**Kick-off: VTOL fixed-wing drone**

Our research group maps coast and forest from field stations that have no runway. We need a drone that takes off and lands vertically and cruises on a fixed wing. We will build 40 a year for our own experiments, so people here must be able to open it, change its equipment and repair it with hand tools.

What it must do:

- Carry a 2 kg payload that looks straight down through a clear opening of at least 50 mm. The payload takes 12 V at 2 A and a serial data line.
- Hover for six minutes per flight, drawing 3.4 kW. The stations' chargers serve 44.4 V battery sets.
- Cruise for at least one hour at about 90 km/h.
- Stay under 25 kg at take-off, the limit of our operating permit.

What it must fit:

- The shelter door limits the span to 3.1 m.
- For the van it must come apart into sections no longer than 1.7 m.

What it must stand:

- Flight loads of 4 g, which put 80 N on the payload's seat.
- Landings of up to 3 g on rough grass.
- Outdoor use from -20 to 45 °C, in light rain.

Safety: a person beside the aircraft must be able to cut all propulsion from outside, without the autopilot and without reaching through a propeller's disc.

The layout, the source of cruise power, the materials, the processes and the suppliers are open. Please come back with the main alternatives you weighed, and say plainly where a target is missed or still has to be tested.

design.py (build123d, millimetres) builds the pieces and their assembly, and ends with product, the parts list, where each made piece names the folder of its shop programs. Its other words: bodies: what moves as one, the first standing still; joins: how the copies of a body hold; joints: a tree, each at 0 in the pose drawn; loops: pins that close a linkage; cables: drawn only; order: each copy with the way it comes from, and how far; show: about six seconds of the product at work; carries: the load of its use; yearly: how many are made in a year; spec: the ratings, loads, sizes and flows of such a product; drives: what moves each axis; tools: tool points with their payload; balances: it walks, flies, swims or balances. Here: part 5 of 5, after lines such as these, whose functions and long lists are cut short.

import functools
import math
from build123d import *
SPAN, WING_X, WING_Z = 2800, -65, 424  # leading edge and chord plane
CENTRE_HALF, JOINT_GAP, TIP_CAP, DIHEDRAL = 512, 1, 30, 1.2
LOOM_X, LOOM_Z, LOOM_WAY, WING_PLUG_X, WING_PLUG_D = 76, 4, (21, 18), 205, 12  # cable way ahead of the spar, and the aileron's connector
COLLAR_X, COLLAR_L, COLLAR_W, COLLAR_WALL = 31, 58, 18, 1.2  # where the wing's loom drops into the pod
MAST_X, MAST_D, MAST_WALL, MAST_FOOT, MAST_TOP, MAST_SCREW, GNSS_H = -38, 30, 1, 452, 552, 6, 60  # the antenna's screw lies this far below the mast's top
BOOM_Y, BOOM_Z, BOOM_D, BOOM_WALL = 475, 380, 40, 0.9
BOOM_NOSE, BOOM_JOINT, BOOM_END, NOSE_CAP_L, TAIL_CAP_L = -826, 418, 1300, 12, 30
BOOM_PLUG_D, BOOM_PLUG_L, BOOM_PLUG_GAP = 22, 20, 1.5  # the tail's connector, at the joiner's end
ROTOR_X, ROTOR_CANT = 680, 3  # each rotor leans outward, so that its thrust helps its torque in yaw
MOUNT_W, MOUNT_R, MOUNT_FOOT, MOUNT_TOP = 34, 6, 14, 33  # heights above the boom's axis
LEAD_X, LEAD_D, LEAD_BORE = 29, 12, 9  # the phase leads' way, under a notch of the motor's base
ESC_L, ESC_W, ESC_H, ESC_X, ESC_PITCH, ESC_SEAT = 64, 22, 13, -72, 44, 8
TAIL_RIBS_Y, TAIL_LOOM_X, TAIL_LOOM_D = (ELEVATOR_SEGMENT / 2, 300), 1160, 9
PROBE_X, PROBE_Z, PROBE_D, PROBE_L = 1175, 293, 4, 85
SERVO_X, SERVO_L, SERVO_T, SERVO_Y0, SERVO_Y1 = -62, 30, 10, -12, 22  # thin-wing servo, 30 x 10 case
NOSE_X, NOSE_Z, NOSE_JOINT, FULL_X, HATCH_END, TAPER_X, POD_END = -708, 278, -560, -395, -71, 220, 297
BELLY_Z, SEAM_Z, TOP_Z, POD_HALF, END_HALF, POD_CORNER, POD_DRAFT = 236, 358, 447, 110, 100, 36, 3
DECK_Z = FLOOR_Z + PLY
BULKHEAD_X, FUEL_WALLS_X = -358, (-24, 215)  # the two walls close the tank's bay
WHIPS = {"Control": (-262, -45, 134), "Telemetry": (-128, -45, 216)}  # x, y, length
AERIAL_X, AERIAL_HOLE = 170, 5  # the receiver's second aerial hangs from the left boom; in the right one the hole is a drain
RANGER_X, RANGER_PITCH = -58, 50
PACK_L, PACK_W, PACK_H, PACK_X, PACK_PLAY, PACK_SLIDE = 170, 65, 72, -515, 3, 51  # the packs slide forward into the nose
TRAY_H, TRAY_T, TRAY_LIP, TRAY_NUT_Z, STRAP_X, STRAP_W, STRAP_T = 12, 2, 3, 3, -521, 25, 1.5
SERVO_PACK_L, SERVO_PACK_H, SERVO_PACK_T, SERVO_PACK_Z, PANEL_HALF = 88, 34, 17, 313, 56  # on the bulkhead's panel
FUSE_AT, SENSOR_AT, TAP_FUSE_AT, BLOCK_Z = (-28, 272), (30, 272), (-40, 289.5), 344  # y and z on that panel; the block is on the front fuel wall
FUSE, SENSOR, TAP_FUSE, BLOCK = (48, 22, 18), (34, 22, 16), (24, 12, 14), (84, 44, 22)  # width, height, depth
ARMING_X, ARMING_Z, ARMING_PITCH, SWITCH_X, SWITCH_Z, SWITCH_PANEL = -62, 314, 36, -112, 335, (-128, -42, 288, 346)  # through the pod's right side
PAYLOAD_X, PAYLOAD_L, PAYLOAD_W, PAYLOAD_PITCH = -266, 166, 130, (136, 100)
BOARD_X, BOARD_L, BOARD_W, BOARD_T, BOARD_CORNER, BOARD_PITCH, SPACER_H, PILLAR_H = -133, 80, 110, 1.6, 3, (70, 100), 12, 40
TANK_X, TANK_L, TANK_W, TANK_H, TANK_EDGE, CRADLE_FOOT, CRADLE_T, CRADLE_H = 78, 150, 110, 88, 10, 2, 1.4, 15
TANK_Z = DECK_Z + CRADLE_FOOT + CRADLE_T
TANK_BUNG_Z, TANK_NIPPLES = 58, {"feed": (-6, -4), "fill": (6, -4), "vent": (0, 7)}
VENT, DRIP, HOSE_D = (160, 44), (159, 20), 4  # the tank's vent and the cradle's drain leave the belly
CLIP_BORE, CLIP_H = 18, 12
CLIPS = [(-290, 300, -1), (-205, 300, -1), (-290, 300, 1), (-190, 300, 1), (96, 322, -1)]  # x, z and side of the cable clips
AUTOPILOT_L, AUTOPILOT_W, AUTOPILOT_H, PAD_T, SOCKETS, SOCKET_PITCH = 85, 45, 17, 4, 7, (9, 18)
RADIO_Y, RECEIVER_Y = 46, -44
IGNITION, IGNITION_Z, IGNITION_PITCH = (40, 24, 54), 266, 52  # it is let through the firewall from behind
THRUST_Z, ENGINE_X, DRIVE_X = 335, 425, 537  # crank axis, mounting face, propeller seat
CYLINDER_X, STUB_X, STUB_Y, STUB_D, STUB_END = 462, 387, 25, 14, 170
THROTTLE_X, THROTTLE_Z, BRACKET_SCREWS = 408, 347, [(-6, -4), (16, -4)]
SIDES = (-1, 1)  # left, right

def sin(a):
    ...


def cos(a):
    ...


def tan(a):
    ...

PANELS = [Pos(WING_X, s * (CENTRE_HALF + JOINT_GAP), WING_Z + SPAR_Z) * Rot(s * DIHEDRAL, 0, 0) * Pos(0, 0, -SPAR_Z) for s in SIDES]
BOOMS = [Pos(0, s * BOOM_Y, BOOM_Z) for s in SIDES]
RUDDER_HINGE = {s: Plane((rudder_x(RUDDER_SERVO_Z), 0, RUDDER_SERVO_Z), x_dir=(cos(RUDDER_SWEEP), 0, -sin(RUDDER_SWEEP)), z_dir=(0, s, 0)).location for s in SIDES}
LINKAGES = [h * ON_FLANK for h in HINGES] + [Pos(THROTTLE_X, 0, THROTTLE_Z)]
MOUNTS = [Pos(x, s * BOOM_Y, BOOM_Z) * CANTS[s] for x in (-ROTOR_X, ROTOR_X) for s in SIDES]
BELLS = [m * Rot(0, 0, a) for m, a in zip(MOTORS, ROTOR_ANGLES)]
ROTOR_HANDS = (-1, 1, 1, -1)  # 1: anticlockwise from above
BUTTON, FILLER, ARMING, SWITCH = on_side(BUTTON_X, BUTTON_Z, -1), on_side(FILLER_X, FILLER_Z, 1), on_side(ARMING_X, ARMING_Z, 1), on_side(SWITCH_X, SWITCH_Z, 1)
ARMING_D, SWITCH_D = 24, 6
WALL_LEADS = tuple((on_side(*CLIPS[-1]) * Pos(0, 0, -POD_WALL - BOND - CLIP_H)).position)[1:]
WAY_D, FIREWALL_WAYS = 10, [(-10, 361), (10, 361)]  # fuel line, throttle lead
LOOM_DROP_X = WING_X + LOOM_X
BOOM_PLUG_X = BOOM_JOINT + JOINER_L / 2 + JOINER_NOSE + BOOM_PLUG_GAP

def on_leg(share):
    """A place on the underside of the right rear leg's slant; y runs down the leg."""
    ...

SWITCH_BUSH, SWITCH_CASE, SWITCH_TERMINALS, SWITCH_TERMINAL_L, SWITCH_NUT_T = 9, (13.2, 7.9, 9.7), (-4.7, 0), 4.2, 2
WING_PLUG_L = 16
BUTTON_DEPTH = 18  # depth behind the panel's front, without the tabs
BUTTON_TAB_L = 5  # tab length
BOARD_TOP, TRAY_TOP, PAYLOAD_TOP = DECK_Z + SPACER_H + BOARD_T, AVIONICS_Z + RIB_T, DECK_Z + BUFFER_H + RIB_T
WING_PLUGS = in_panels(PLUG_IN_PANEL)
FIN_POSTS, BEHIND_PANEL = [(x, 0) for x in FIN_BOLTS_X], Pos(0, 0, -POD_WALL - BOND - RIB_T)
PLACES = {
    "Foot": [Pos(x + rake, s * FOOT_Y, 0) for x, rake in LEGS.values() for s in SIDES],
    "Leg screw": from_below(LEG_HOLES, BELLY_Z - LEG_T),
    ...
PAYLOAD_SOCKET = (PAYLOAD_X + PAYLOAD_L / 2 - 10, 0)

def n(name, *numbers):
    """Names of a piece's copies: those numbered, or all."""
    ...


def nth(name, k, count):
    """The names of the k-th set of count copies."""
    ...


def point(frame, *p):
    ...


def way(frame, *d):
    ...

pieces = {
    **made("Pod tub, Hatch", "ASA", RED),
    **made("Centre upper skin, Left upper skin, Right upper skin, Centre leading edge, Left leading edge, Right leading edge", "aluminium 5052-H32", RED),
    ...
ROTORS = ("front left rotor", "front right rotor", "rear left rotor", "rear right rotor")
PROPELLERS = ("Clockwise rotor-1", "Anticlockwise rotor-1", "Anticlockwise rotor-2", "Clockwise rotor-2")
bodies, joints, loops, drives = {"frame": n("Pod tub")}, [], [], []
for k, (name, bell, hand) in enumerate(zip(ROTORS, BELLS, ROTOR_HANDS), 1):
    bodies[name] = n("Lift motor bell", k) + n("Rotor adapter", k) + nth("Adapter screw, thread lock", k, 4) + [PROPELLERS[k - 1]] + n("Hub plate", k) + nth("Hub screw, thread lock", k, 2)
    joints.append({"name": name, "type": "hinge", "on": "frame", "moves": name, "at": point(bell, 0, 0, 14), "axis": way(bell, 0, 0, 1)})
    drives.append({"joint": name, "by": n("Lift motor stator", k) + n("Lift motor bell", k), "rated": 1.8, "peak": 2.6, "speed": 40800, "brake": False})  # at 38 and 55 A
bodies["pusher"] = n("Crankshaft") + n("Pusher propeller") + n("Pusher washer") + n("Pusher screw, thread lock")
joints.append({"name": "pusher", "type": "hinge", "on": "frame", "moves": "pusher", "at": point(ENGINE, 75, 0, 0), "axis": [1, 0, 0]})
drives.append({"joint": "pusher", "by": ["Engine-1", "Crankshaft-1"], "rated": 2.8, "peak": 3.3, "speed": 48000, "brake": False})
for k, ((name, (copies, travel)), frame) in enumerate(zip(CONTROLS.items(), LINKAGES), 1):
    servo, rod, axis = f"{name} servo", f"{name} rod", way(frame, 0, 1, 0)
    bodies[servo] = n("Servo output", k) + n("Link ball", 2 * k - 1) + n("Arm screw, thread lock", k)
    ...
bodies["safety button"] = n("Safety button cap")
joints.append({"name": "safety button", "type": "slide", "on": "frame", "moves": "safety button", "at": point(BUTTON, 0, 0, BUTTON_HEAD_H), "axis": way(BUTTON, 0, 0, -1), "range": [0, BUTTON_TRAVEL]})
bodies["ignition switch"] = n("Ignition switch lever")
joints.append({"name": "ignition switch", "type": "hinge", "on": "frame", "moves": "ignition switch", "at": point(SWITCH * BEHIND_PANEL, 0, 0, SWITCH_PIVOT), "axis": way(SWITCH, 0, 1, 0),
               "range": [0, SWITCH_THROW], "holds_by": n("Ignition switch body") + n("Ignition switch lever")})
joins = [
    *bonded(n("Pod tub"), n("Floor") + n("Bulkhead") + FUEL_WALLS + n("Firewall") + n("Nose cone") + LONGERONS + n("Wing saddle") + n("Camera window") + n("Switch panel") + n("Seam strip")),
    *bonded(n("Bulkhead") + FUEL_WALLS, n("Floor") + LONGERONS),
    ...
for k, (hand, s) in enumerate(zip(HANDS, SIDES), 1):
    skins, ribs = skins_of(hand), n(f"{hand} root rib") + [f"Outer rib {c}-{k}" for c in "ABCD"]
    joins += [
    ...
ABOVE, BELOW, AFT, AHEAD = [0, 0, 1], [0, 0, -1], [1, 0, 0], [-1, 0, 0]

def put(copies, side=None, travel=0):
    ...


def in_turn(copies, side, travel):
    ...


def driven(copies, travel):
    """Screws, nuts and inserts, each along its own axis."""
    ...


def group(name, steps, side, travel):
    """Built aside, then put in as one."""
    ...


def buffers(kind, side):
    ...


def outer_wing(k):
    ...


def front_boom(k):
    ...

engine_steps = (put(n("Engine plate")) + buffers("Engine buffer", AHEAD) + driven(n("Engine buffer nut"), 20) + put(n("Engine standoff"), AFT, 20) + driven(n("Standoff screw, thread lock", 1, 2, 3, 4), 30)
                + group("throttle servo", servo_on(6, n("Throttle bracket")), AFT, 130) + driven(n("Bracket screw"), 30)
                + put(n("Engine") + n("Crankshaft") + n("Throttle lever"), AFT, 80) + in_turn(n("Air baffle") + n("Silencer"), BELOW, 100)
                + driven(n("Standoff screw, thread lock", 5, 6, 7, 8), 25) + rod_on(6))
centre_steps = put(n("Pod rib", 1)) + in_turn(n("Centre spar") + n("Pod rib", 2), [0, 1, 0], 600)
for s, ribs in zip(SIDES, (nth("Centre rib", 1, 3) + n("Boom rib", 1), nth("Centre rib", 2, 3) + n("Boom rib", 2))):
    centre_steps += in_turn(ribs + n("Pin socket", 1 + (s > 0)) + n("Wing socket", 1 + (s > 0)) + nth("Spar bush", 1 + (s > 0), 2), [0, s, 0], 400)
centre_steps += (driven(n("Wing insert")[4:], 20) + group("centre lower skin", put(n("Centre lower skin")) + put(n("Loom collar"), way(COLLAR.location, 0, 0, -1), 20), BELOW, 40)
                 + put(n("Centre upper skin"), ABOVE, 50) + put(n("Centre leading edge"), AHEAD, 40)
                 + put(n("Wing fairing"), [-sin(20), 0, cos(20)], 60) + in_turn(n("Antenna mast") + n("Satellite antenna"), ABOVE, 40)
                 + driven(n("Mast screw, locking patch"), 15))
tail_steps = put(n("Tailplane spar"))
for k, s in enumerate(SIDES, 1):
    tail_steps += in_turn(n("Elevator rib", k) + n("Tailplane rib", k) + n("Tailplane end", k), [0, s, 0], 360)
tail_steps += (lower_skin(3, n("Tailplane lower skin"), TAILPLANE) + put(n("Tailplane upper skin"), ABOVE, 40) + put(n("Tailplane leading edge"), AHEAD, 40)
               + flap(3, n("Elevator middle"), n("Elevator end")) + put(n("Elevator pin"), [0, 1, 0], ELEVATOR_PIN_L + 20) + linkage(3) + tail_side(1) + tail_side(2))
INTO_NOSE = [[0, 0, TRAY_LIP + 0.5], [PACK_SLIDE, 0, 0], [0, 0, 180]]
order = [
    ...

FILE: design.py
    *driven(n("Antenna nut"), 10), *put(n("Board spacer"), ABOVE, 160), *buffers("Buffer", ABOVE),
    *driven(n("Wave washer"), 15), *driven(n("Spacer screw, locking patch") + nth("Buffer nut", 1, 4), 20),
    *put(n("Power board") + n("Payload plate"), ABOVE, 160), *driven(nth("Large washer", 2, 4), 15), *driven(n("Tray pillar") + nth("Buffer nut", 2, 4), 20),
    *put(n("Current sensor") + n("Main fuse") + n("Board fuse") + n("Block strip"), AHEAD, 30), *put(n("Distribution block"), AHEAD, 30), *driven(n("Block screw"), 20), *put(n("Payload socket") + n("Tank cradle"), ABOVE, 170),
    *put(n("Ignition module"), AFT, 70), *driven(n("Ignition screw"), 15),
    *group("cruise drive", engine_steps, AFT, 30), *driven(n("Firewall washer"), 15), *driven(n("Firewall nut, thread lock"), 15),
    *in_turn(n("Fuel tank") + n("Avionics tray"), ABOVE, 170), *driven(n("Tray screw, locking patch"), 20),
    *[{"put": n(name), "in_place": "tied"} for name in ("Tank strap", "Upper hose tie", "Lower hose tie")],
    *put(n("Damping pad") + n("Telemetry radio") + n("Control receiver"), ABOVE, 80), *put(n("Flight controller"), ABOVE, 80),
    *put(n("Wing saddle"), ABOVE, 80), *driven(n("Wing insert")[:4], 20), *put(n("Hatch seal") + n("Nose seal"), ABOVE, 90),
    *put(n("Cowl"), BELOW, 240), *driven(n("Cowl screw, locking patch"), 15), *put(n("Control antenna") + n("Telemetry antenna"), BELOW, 9),
    *group("centre wing", centre_steps, ABOVE, 40), *driven(n("Wing washer"), 30), *driven(n("Wing bolt, locking patch"), 60), *front_boom(1), *front_boom(2),
    *put(n("Servo battery"), AHEAD, 30), *[{"put": [pack], "path": INTO_NOSE} for pack in n("Battery")],
    *[{"put": n(name), "in_place": "tied"} for name in ("Servo battery strap", "Battery strap")],
    *group("tail", tail_steps, AFT, 160), *driven(n("Coupling bolt"), 60), *driven(n("Coupling nut"), 10),
    *outer_wing(1), *outer_wing(2), *driven(n("Wing lock screw, locking patch"), 30), *put(n("Hatch"), ABOVE, 120), *driven(n("Hatch screw, locking patch"), 15),
    *in_turn(n("Pusher propeller") + n("Pusher washer"), AFT, 40), *driven(n("Pusher screw, thread lock"), 40),
    *[step for k, bell in enumerate(BELLS, 1) for step in put([PROPELLERS[k - 1]], way(bell, 0, 0, 1), 40)], *driven(n("Hub plate"), 30), *driven(n("Hub screw, thread lock"), 30),
]


# ---------------------------------------------------------------- cables
def cable(d, finish, *corners):
    """A run through corners, each rounded to a radius of about four diameters."""
    at = [Vector(*c) for c in corners]
    legs = [b - a for a, b in zip(at, at[1:])]
    through = [(at[0], legs[0])]
    for k, (corner, before, after) in enumerate(zip(at[1:], legs, legs[1:])):
        room = min(before.length * (0.9 if k == 0 else 0.47), after.length * (0.9 if k == len(legs) - 2 else 0.47))
        back = min(max(4 * d * tan(before.get_angle(after) / 2), 3), room)
        through += [(corner - before.normalized() * back, before), (corner + after.normalized() * back, after)]
    through.append((at[-1], legs[-1]))
    return {"d": d, "finish": finish, "through": [["frame", [round(v, 2) for v in p], [round(v, 4) for v in t.normalized()]] for p, t in through]}


PACK_TOP, PACK_END, AUTOPILOT_TOP = DECK_Z + TRAY_H + PACK_H, PACK_X + PACK_L / 2, TRAY_TOP + PAD_T + AUTOPILOT_H - 5
ON_PANEL, ON_BLOCK = BULKHEAD_X - 9, FUEL_WALLS_X[0] - 11  # where leads enter the units on the bulkhead and on the fuel wall
# Plugs of the power board, about its centre.
INLET_PLUG, IGNITION_PLUG, AVIONICS_PLUG, PAYLOAD_PLUG = (-34, -12), (14, 20), (14, -15), (14, -50)


def on_board(place, z=BOARD_TOP, dy=0):
    return BOARD_X + place[0], place[1] + dy, z


def socket(k, side, z, dy=0):
    """Down from the height z into the k-th of the flight controller's sockets on one side."""
    x, y = BOARD_X - 6 + SOCKET_PITCH[0] * (k - SOCKETS // 2), side * SOCKET_PITCH[1] / 2 + dy
    return [(x, y, z), (x, y, AUTOPILOT_TOP)]


def rail(k, x=-72):
    """Forward from x into the k-th place of the servo rail, counted from its middle."""
    return [(at, 4.3 * k, TRAY_TOP + PAD_T + 8.5) for at in (x, BOARD_X + AUTOPILOT_L / 2 - 8)]


def clipped(ks, up, inward=0):
    """Aft through these cable clips, off their middle."""
    return [point(PLACES["Cable clip"][k], x, up * CLIPS[k][2], CLIP_H + inward) for k, x in zip(ks, (-20, 16))]


def through_fuel_bay(dy, dz):
    return [(x, WALL_LEADS[0] + dy, WALL_LEADS[1] + dz) for x in (FUEL_WALLS_X[0] - 18, FUEL_WALLS_X[1] + 20)]


def nipple(name, out=20):
    y, z = TANK_NIPPLES[name]
    return TANK_X + TANK_L / 2 + out, y, TANK_Z + TANK_BUNG_Z + z


def down_leg(dx):
    return [point(on_leg(share), dx, 0, -HOSE_D / 2 - 0.05) for share in (0.02, 0.97)]


def through_wing(s, lane, power, drop=None):
    """From under the collar out along the wing's nose, the signals above the power; and down the pylon at the place drop."""
    x, y, z = WING_X + COLLAR_X + (3 if power else -3.5), s * (15 - lane), WING_Z + LOOM_Z + (0 if power else 5.5)
    run = [(x, y, BLOCK_Z + BLOCK[1] / 2 if power else 384), (x, y, z), (LOOM_DROP_X + lane, y, z)]
    if not drop:
        return run
    place = (LOOM_DROP_X + drop[0], s * (BOOM_Y + drop[1]))
    return [*run, (LOOM_DROP_X + lane, s * (BOOM_Y - 34), z), (*place, z), (*place, BOOM_Z + (-10 if power else 9 + drop[0]))]


def to_tail(boom, y, z, pole):
    """Aft past the coupling's bolts, into the back of a boom's socket."""
    back = BOOM_PLUG_X - BOOM_PLUG_GAP - BOOM_PLUG_L
    return [point(boom, *p) for p in ((LOOM_DROP_X + 90, y, z), (BOOM_JOINT + 48, y, z), (back - 12, *pole), (back, *pole))]


def from_plug(boom, pole):
    return [point(boom, BOOM_PLUG_X + BOOM_PLUG_L + dx, *pole) for dx in (0, 10)]


def into_controller(mount, y, z):
    """Into its plugs at the front end."""
    return [point(mount, ESC_X - ESC_L / 2 - dx, y, z) for dx in (16, 0)]


# Lift: two 22.2 V 12 Ah packs in series, through the 200 A fuse, the current sensor and the arming plug to the distribution block, in 16 mm2 leads.
#   44.4 V, 79 A in hover, 220 A for seconds. Four fused outlets feed the 80 A controllers in 4 mm2 pairs: 20 A each in hover, 55 A at most.
# Board: fed through its own 5 A fuse from ahead of the main fuse and the arming plug, so it outlives both. It carries no lift current.
#   A wirewound resistor at its inlet damps the surge as the packs are plugged in.
#   5.2 V: flight controller, and through it both radios, GNSS, rangefinder, current sensor and both airspeed probes.
#   7.4 V: the ignition alone, 0.5 A, through the switch on the pod's right side. 12 V, 2 A: the payload's socket.
# Servos: their own 7.4 V battery feeds the servo rail, 12 A with all six stalled, and backs up the flight controller.
# Signals: CAN to the motor controllers and airspeed probes, pulses to the servos; the motors have no brake or encoder.
# Stop: the arming plug cuts the rotors and the switch cuts the engine, both from outside and without the flight controller. The plug goes in last,
#   after the engine has been started. The safety button and the radio's stop command disable the controllers and open the ignition's opto cut-off.
# Power and phase leads are drawn singly; any other run is a pair or a sheathed lead with its return, drawn as one
# The wing's loom ends in plugs under the hatch. Each probe's cores and sensor lie in its rudder's lead
# Boom plug: two power poles, and eight for 7.4 V, servo return, rudder pulse, elevator pulse (right only), 5.2 V, signal return, CAN high and CAN low.
#   The probe joins the rear controller's CAN pair at the plug: one CAN line a side, ended with 120 ohms at the front controller and at the probe.
# Fuel: filler valve to tank, and tank to carburettor. The vent and the cradle's drain end at the right rear knee, 180 to the side of the exhaust.
POWER, RETURN, SIGNAL, HOSE, DRAIN = "red silicone", "black silicone", "grey plastic", "yellow rubber", "black rubber"
MAIN_D, BRANCH_D, PHASE_D = 8, 4.5, 3.5
SWITCH_POLES = [[point(SWITCH * BEHIND_PANEL, x, 0, -SWITCH_CASE[2] - SWITCH_TERMINAL_L - out) for out in (0, 9)] for x in SWITCH_TERMINALS]
IGNITION_TOP = IGNITION_Z + IGNITION[1] / 2
cables = [
    cable(MAIN_D, POWER, (PACK_END - 20, -36, PACK_TOP), (PACK_END - 20, -36, PACK_TOP + 40), (PACK_END - 20, 36, PACK_TOP + 40), (PACK_END - 20, 36, PACK_TOP)),
    cable(MAIN_D, POWER, (PACK_END - 40, -56, PACK_TOP), (PACK_END - 40, -56, PACK_TOP + 45), (-406, -50, PACK_TOP + 45), (-406, -46, FUSE_AT[1]), (BULKHEAD_X - FUSE[2], -46, FUSE_AT[1])),
    cable(MAIN_D, POWER, (ON_PANEL, FUSE_AT[0] + FUSE[0] / 2, FUSE_AT[1]), (ON_PANEL, SENSOR_AT[0] - SENSOR[0] / 2, SENSOR_AT[1])),
    cable(MAIN_D, POWER, (ON_PANEL, SENSOR_AT[0] + SENSOR[0] / 2, SENSOR_AT[1]), (ON_PANEL - 2, 72, 280), *clipped((2, 3), -4.2), (-125, 92, 298), (-100, 93, ARMING_Z), point(ARMING, -ARMING_D / 2, 0, -15)),
    cable(MAIN_D, POWER, point(ARMING, ARMING_D / 2, 0, -15), (-32, 90, 322), (ON_BLOCK, 70, BLOCK_Z), (ON_BLOCK, BLOCK[0] / 2, BLOCK_Z)),
    cable(MAIN_D, RETURN, (PACK_END, 50, 300), (-400, 52, 300), (-365, 76, 305), *clipped((2, 3), 4.2), (-140, 74, 307), (-90, 73, 307), (ON_BLOCK, 30, 296), (ON_BLOCK, 30, BLOCK_Z - BLOCK[1] / 2)),
    cable(2.5, POWER, (BULKHEAD_X - FUSE[2], -35, FUSE_AT[1]), (-386, -35, FUSE_AT[1]), (-386, -35, TAP_FUSE_AT[1]), (BULKHEAD_X - TAP_FUSE[2], -35, TAP_FUSE_AT[1])),
    cable(2.5, POWER, (ON_PANEL, TAP_FUSE_AT[0] - TAP_FUSE[0] / 2, TAP_FUSE_AT[1]), (ON_PANEL, -70, 292), *clipped((0, 1), -3), (-178, -60, 284), on_board(INLET_PLUG, 284, -2.5), on_board(INLET_PLUG, dy=-2.5)),
    cable(2.5, RETURN, (ON_BLOCK, -4, BLOCK_Z - BLOCK[1] / 2), (ON_BLOCK, -4, 289), on_board(INLET_PLUG, 289, 2.5), on_board(INLET_PLUG, dy=2.5)),
    cable(4, POWER, (ON_PANEL, -SERVO_PACK_L / 2, SERVO_PACK_Z), (ON_PANEL, -70, SERVO_PACK_Z), *clipped((0, 1), 3), (-95, -78, 311), (-76, -44, 311), *rail(-3.5, -78)),
    cable(3, POWER, on_board(AVIONICS_PLUG), on_board(AVIONICS_PLUG, 277), (-140, 16, 277), (-188, 18, 280), (-188, 16, 340), *socket(1, 1, 340)),
    cable(3, POWER, on_board(IGNITION_PLUG), on_board(IGNITION_PLUG, 280), (-118, 81, 280), *SWITCH_POLES[0][::-1]),
    cable(3, POWER, *SWITCH_POLES[1], (-100, 82, 318), (-92, 82, 276), (-46, 50, 272), (-44, -70, 278), *through_fuel_bay(0, -1.8), (258, -12, 300), (258, -12, IGNITION_TOP)),
    cable(2, SIGNAL, *rail(0.5, -78)[::-1], (-70, 2, 296), (-52, -30, 298), (-50, -80, 312), *through_fuel_bay(1.7, 1.2), (266, -8, 310), (266, -8, IGNITION_TOP)),
    cable(2.5, SIGNAL, *rail(-0.5, -82)[::-1], (-76, -4, 299), (-60, -32, 303), (-56, -84, 318), *through_fuel_bay(-1.3, 1.4), (246, -40, 384), (258, 10, 384), (274, *FIREWALL_WAYS[1]),
          (338, *FIREWALL_WAYS[1]), (338, FIREWALL_WAYS[1][0], THROTTLE_Z + SERVO_T / 2)),
    cable(3, POWER, on_board(PAYLOAD_PLUG), on_board(PAYLOAD_PLUG, 276), (-160, -34, 276), (PAYLOAD_SOCKET[0], -22, 284), (PAYLOAD_SOCKET[0], -6, 284), (PAYLOAD_SOCKET[0], -6, PAYLOAD_TOP + 10)),
    cable(2, SIGNAL, (PAYLOAD_SOCKET[0], 6, PAYLOAD_TOP + 10), (PAYLOAD_SOCKET[0], 6, 295), (PAYLOAD_SOCKET[0], -9, 332), *socket(0, -1, 332)),
    cable(2, SIGNAL, (ON_PANEL, 42, SENSOR_AT[1] + SENSOR[1] / 2), (ON_PANEL, 43, 291), (ON_PANEL + 2, 64, 293), *clipped((2, 3), 0, 6), (-166, 66, 328), *socket(0, 1, 330)),
    *[cable(1.6, finish, (RANGER_X, dy, BELLY_Z), (RANGER_X, dy, 262), (-68, dy - 52, 284), (-68, dy - 52, 340), *socket(3, -1, 340, dy)) for dy, finish in ((-1.5, SIGNAL), (1.5, RETURN))],
    cable(2, SIGNAL, *[point(BUTTON, 0, 0, -BUTTON_DEPTH - BUTTON_TAB_L - out) for out in (0, 12)], (-72, -68, 346), (-120, -48, 346), *socket(2, -1, 346)),
    cable(3, SIGNAL, (MAST_X, 0, MAST_TOP - 12), (MAST_X, 0, 390), (-112, 0, 390), *socket(4, 1, 386)),
    cable(2, SIGNAL, (-150, RECEIVER_Y + 6, TRAY_TOP + 10), (-152, RECEIVER_Y + 6, 330), *socket(1, -1, 330)),
    cable(2, SIGNAL, (-148, RADIO_Y - 8, TRAY_TOP + 13), (-148, RADIO_Y - 8, 330), *socket(2, 1, 330)),
    cable(2, RETURN, (BOARD_X - 28.5, 38, TRAY_TOP + 6), (-188, 38, TRAY_TOP + 6), (-188, 36, 284), (-178, 34, 272), (-178, 30, DECK_Z + 5), (WHIPS["Telemetry"][0], WHIPS["Telemetry"][1] + 2, DECK_Z + 5)),
    cable(2, RETURN, (-140, RECEIVER_Y - 12, TRAY_TOP + 5), (-140, -72, TRAY_TOP + 5), (-146, -72, DECK_Z + 6), (-225, -64, DECK_Z + 5), (WHIPS["Control"][0] + 2, WHIPS["Control"][1], DECK_Z + 5)),
    cable(4, RETURN, (POD_END + 2, -10, IGNITION_Z), (318, -10, IGNITION_Z), (345, -60, 262), (396, -56, 248), (420, -30, 228), (CYLINDER_X - 10, 0, 236)),
    cable(2, SIGNAL, (POD_END + 2, 12, IGNITION_Z), (325, 12, IGNITION_Z), (345, 44, 310), (400, 46, 372), (440, 14, 376), (500, 8, 370), (510, 0, THRUST_Z + 17)),
    cable(4.5, HOSE, nipple("feed"), nipple("feed", 86), (266, *FIREWALL_WAYS[0]), (350, *FIREWALL_WAYS[0]), (400, -6, 374), (400, -6, THRUST_Z + 20)),
    cable(4.5, HOSE, nipple("fill"), nipple("fill", 46), (196, 44, 322), point(FILLER, 0, 0, -44), point(FILLER, 0, 0, -18)),
    cable(HOSE_D, DRAIN, nipple("vent"), nipple("vent", 38), (190, 8, 368), (*VENT, 368), (*VENT, 214), *down_leg(-HOSE_D / 2 - 0.05)),
    cable(HOSE_D, DRAIN, (*DRIP, DECK_Z + CRADLE_FOOT), (*DRIP, 218), (190, 44, 222), *down_leg(HOSE_D / 2 + 0.05)),
    cable(2.5, RETURN, (BOOM_END + 24, BOOM_Y, BOOM_Z), (1372, BOOM_Y, 378), (1402, BOOM_Y, 335), (1410, BOOM_Y, 290), (1385, BOOM_Y, 236)),  # static discharge wick
    cable(2, RETURN, (BOARD_X + 20, -36, TRAY_TOP + 5), (-86, -34, TRAY_TOP + 5), (-78, -28, 366), (-52, -11.6, 374), *through_wing(-1, 3.4, False, (2.8, 4.5)), (80, -BOOM_Y - 8, BOOM_Z + 9),
          (AERIAL_X - 20, -BOOM_Y - 9, BOOM_Z), (AERIAL_X, -BOOM_Y, BOOM_Z - 2), (AERIAL_X, -BOOM_Y, 345), (184, -BOOM_Y, 316), (232, -BOOM_Y, 296)),
]
for mount in MOUNTS:  # the phase leads lie in a loop, which lets the controller come out at the boom's front end
    for y, angle, z in ((-4.6, 90, 7), (-8.3, 330, 8), (-12, 210, 1)):
        place = (LEAD_X + 2.2 * cos(angle), 2.2 * sin(angle))
        corners = [(ESC_X + ESC_L / 2, y + 4, 6), (-32, y + 4, 6), (-8, y, -7), (170, y, -7), (170, y, 7), (LEAD_X + 26, y, z), (*place, z), (*place, MOUNT_TOP + 7)]
        cables.append(cable(PHASE_D, RETURN, *[point(mount, *p) for p in corners]))
for k, (s, boom, panel) in enumerate(zip(SIDES, BOOMS, PANELS)):
    front, rear = MOUNTS[k], MOUNTS[k + 2]
    for pole, finish, lanes in ((1, POWER, ((-7.05, (-6.2, -0.5)), (7.05, (6.2, -0.5)))), (-1, RETURN, ((-2.35, (-2.4, -5.5)), (2.35, (2.4, -5.5))))):
        y, (ahead, aft) = pole * s, [through_wing(s, lane, True, drop) for lane, drop in lanes]
        low = [point(front, x, 6.8 * y, -14) for x in (ROTOR_X - 120, ESC_X - ESC_L / 2 - 22)]
        cables += [cable(BRANCH_D, finish, *ahead, *low, point(front, ESC_X - ESC_L / 2 - 22, 4 * y, 8), into_controller(front, 4 * y, 8)[1]),
                   cable(BRANCH_D, finish, *aft, *to_tail(boom, 4 * y, -10, (3 * y, -4))), cable(BRANCH_D, finish, *from_plug(boom, (3 * y, -4)), *into_controller(rear, 3 * y, 5))]
    cables += [cable(2, SIGNAL, *socket(5, s, 384)[::-1], (-100, s * 21.8, 384), *through_wing(s, -6.8, False, (-5.6, 4)), *[point(front, *p) for p in ((ROTOR_X - 120, 12, 4), (-120, 14, -2), (-120, 9, 9))], into_controller(front, 9, 9)[1]),
               cable(2, SIGNAL, *socket(6, s, 378)[::-1], (-70, s * 18.4, 384), *through_wing(s, -3.4, False, (-2.8, 4.5)), *to_tail(boom, 0, 13, (0, 6))),
               cable(2, SIGNAL, *from_plug(boom, (0, 6)), *into_controller(rear, 0, 10))]
    near = SERVO_Y0 if s > 0 else SERVO_Y1
    cables.append(cable(3, SIGNAL, *rail(1.5 * s, -60)[::-1], (-60, s * 8.2, 384), *through_wing(s, 6.8, False), (LOOM_DROP_X + 6.8, s * 350, WING_Z + LOOM_Z + 5.5), (LOOM_DROP_X + 13, s * 362, WING_Z + LOOM_Z + 5),
                        (LOOM_DROP_X + 14, s * 378, WING_Z - 7), (WING_X + WING_PLUG_X, s * 392, WING_Z - 2), point(WING_PLUGS[k], 0, 0, -70), point(WING_PLUGS[k], 0, 0, -JOINT_GAP - WING_PLUG_L)))
    cables.append(cable(3, SIGNAL, point(WING_PLUGS[k], 0, 0, WING_PLUG_L), point(panel, WING_PLUG_X, s * 150, 2), point(panel, WING_PLUG_X - 20, s * 300, 2),
                        point(LINKAGES[k], -71, near - s * 25, 1), point(LINKAGES[k], -71, near, 1)))
    rudder, low, high = LINKAGES[3 + k], *((SERVO_Y1, SERVO_Y0) if s > 0 else (SERVO_Y0, SERVO_Y1))
    for y, lane, place in ((1, 0, 2.5 * s + (s > 0)), (-1, 3.4, 2.5))[:1 + (s > 0)]:  # rudder, and on the right the elevator
        pole, x = (7 * y, 3), -66 + 1.6 * lane
        cables.append(cable(2.5, SIGNAL, *rail(place, x)[::-1], (x, s * (15 - lane), 384), *through_wing(s, lane, False, (0.82 * lane, 4.5)), *to_tail(boom, 5 * y, 9, pole)))
        slack = [(572, 11 * y, -4), (600, 11 + 2 * y, -4 - 4 * (y < 0)), (980, 7 + 2 * y, -12), (980, 7 + 2 * y, 0), (900, 7 + 2 * y, 0), (900, 7 + 2 * y, 12), (1000, 7 + 2 * y, 12), (1090, 9.5 * y, 11.5), (1142, 9.5 * y, 11.5)]
        if y > 0:
            last = [point(boom, *p) for p in ((TAIL_LOOM_X - 6, 5, -2), (TAIL_LOOM_X, 0, 6), (TAIL_LOOM_X, 0, 45))] + [point(rudder, -70, low + s * 18, 1), point(rudder, -70, low, 1)]
        else:
            last = [point(boom, TAIL_LOOM_X, -6, 0), point(boom, TAIL_LOOM_X, -60, 0), (TAIL_LOOM_X + 8, 70, BOOM_Z), point(LINKAGES[2], -70, SERVO_Y1, 1)]
        cables.append(cable(2.5, SIGNAL, *from_plug(boom, pole), *[point(boom, *p) for p in slack], *last))
    hinge = boom * RUDDER_HINGE[s]
    cables.append(cable(2, SIGNAL, point(rudder, -70, high, 1), point(rudder, -70, high - s * 16, 1), point(hinge, -50, -s * 62, 0), point(hinge, -50, -s * 195, 0), point(boom, PROBE_X + PROBE_L + 6, 0, PROBE_Z),
                        point(boom, PROBE_X + PROBE_L, 0, PROBE_Z)))


def spin(turns, pusher=0, **controls):
    return {**{name: 360 * turns * hand for name, hand in zip(ROTORS, ROTOR_HANDS)}, "pusher": 360 * pusher, **{f"{name.replace('_', ' ')} servo": a for name, a in controls.items()}}


product = {
    "name": "VTOL fixed-wing drone",
    "yearly": 40,
    "pieces": pieces,
    "bodies": bodies,
    "joins": joins,
    "joints": joints,
    "loops": loops,
    "drives": drives,
    "tools": [{"on": "Payload plate-1", "at": [PAYLOAD_X, 0, PAYLOAD_TOP], "payload_kg": 2}],
    "balances": True,
    "cables": cables,
    "order": order,
    "show": [
        {"move": spin(4), "seconds": 1.5, "steady": True},
        {"move": spin(8, 3, throttle=37.5, elevator=-25), "seconds": 1.5, "steady": True},
        {"move": spin(10, 7, elevator=20, left_aileron=20, right_aileron=-20, left_rudder=25, right_rudder=-25), "seconds": 1.2, "steady": True},
        {"move": spin(11, 11, elevator=-10, left_aileron=-20, right_aileron=20, left_rudder=-25, right_rudder=25), "seconds": 1.2, "steady": True},
        {"move": spin(13, 13, throttle=0, elevator=0, left_aileron=0, right_aileron=0, left_rudder=0, right_rudder=0), "seconds": 1, "steady": True},
    ],
    "carries": [{"on": ["Payload plate-1"], "newtons": 80}],  # 2 kg at 4 g
    # Watts and hours are the brief's for hover; with fuel and payload the estimate is 3500 W. In cruise the engine runs for about 1.5 hours.
    "spec": {"size": [None, SPAN, None], "grams": 15000, "volts": 44.4, "watts": 3400, "run_hours": 0.1, "use": "vehicle, outdoor", "celsius": [-20, 45],
             "hot": {"Engine-1": 160, "Silencer-1": 300},
             "loads": [*[{"on": mount, "newtons": 93, "way": way(frame, 0, 0, 1)} for mount, frame in zip(n("Motor mount"), MOUNTS)],  # full thrust, at 6800 rpm
                       {"on": "Engine plate-1", "newtons": 85, "way": AHEAD}]},
}
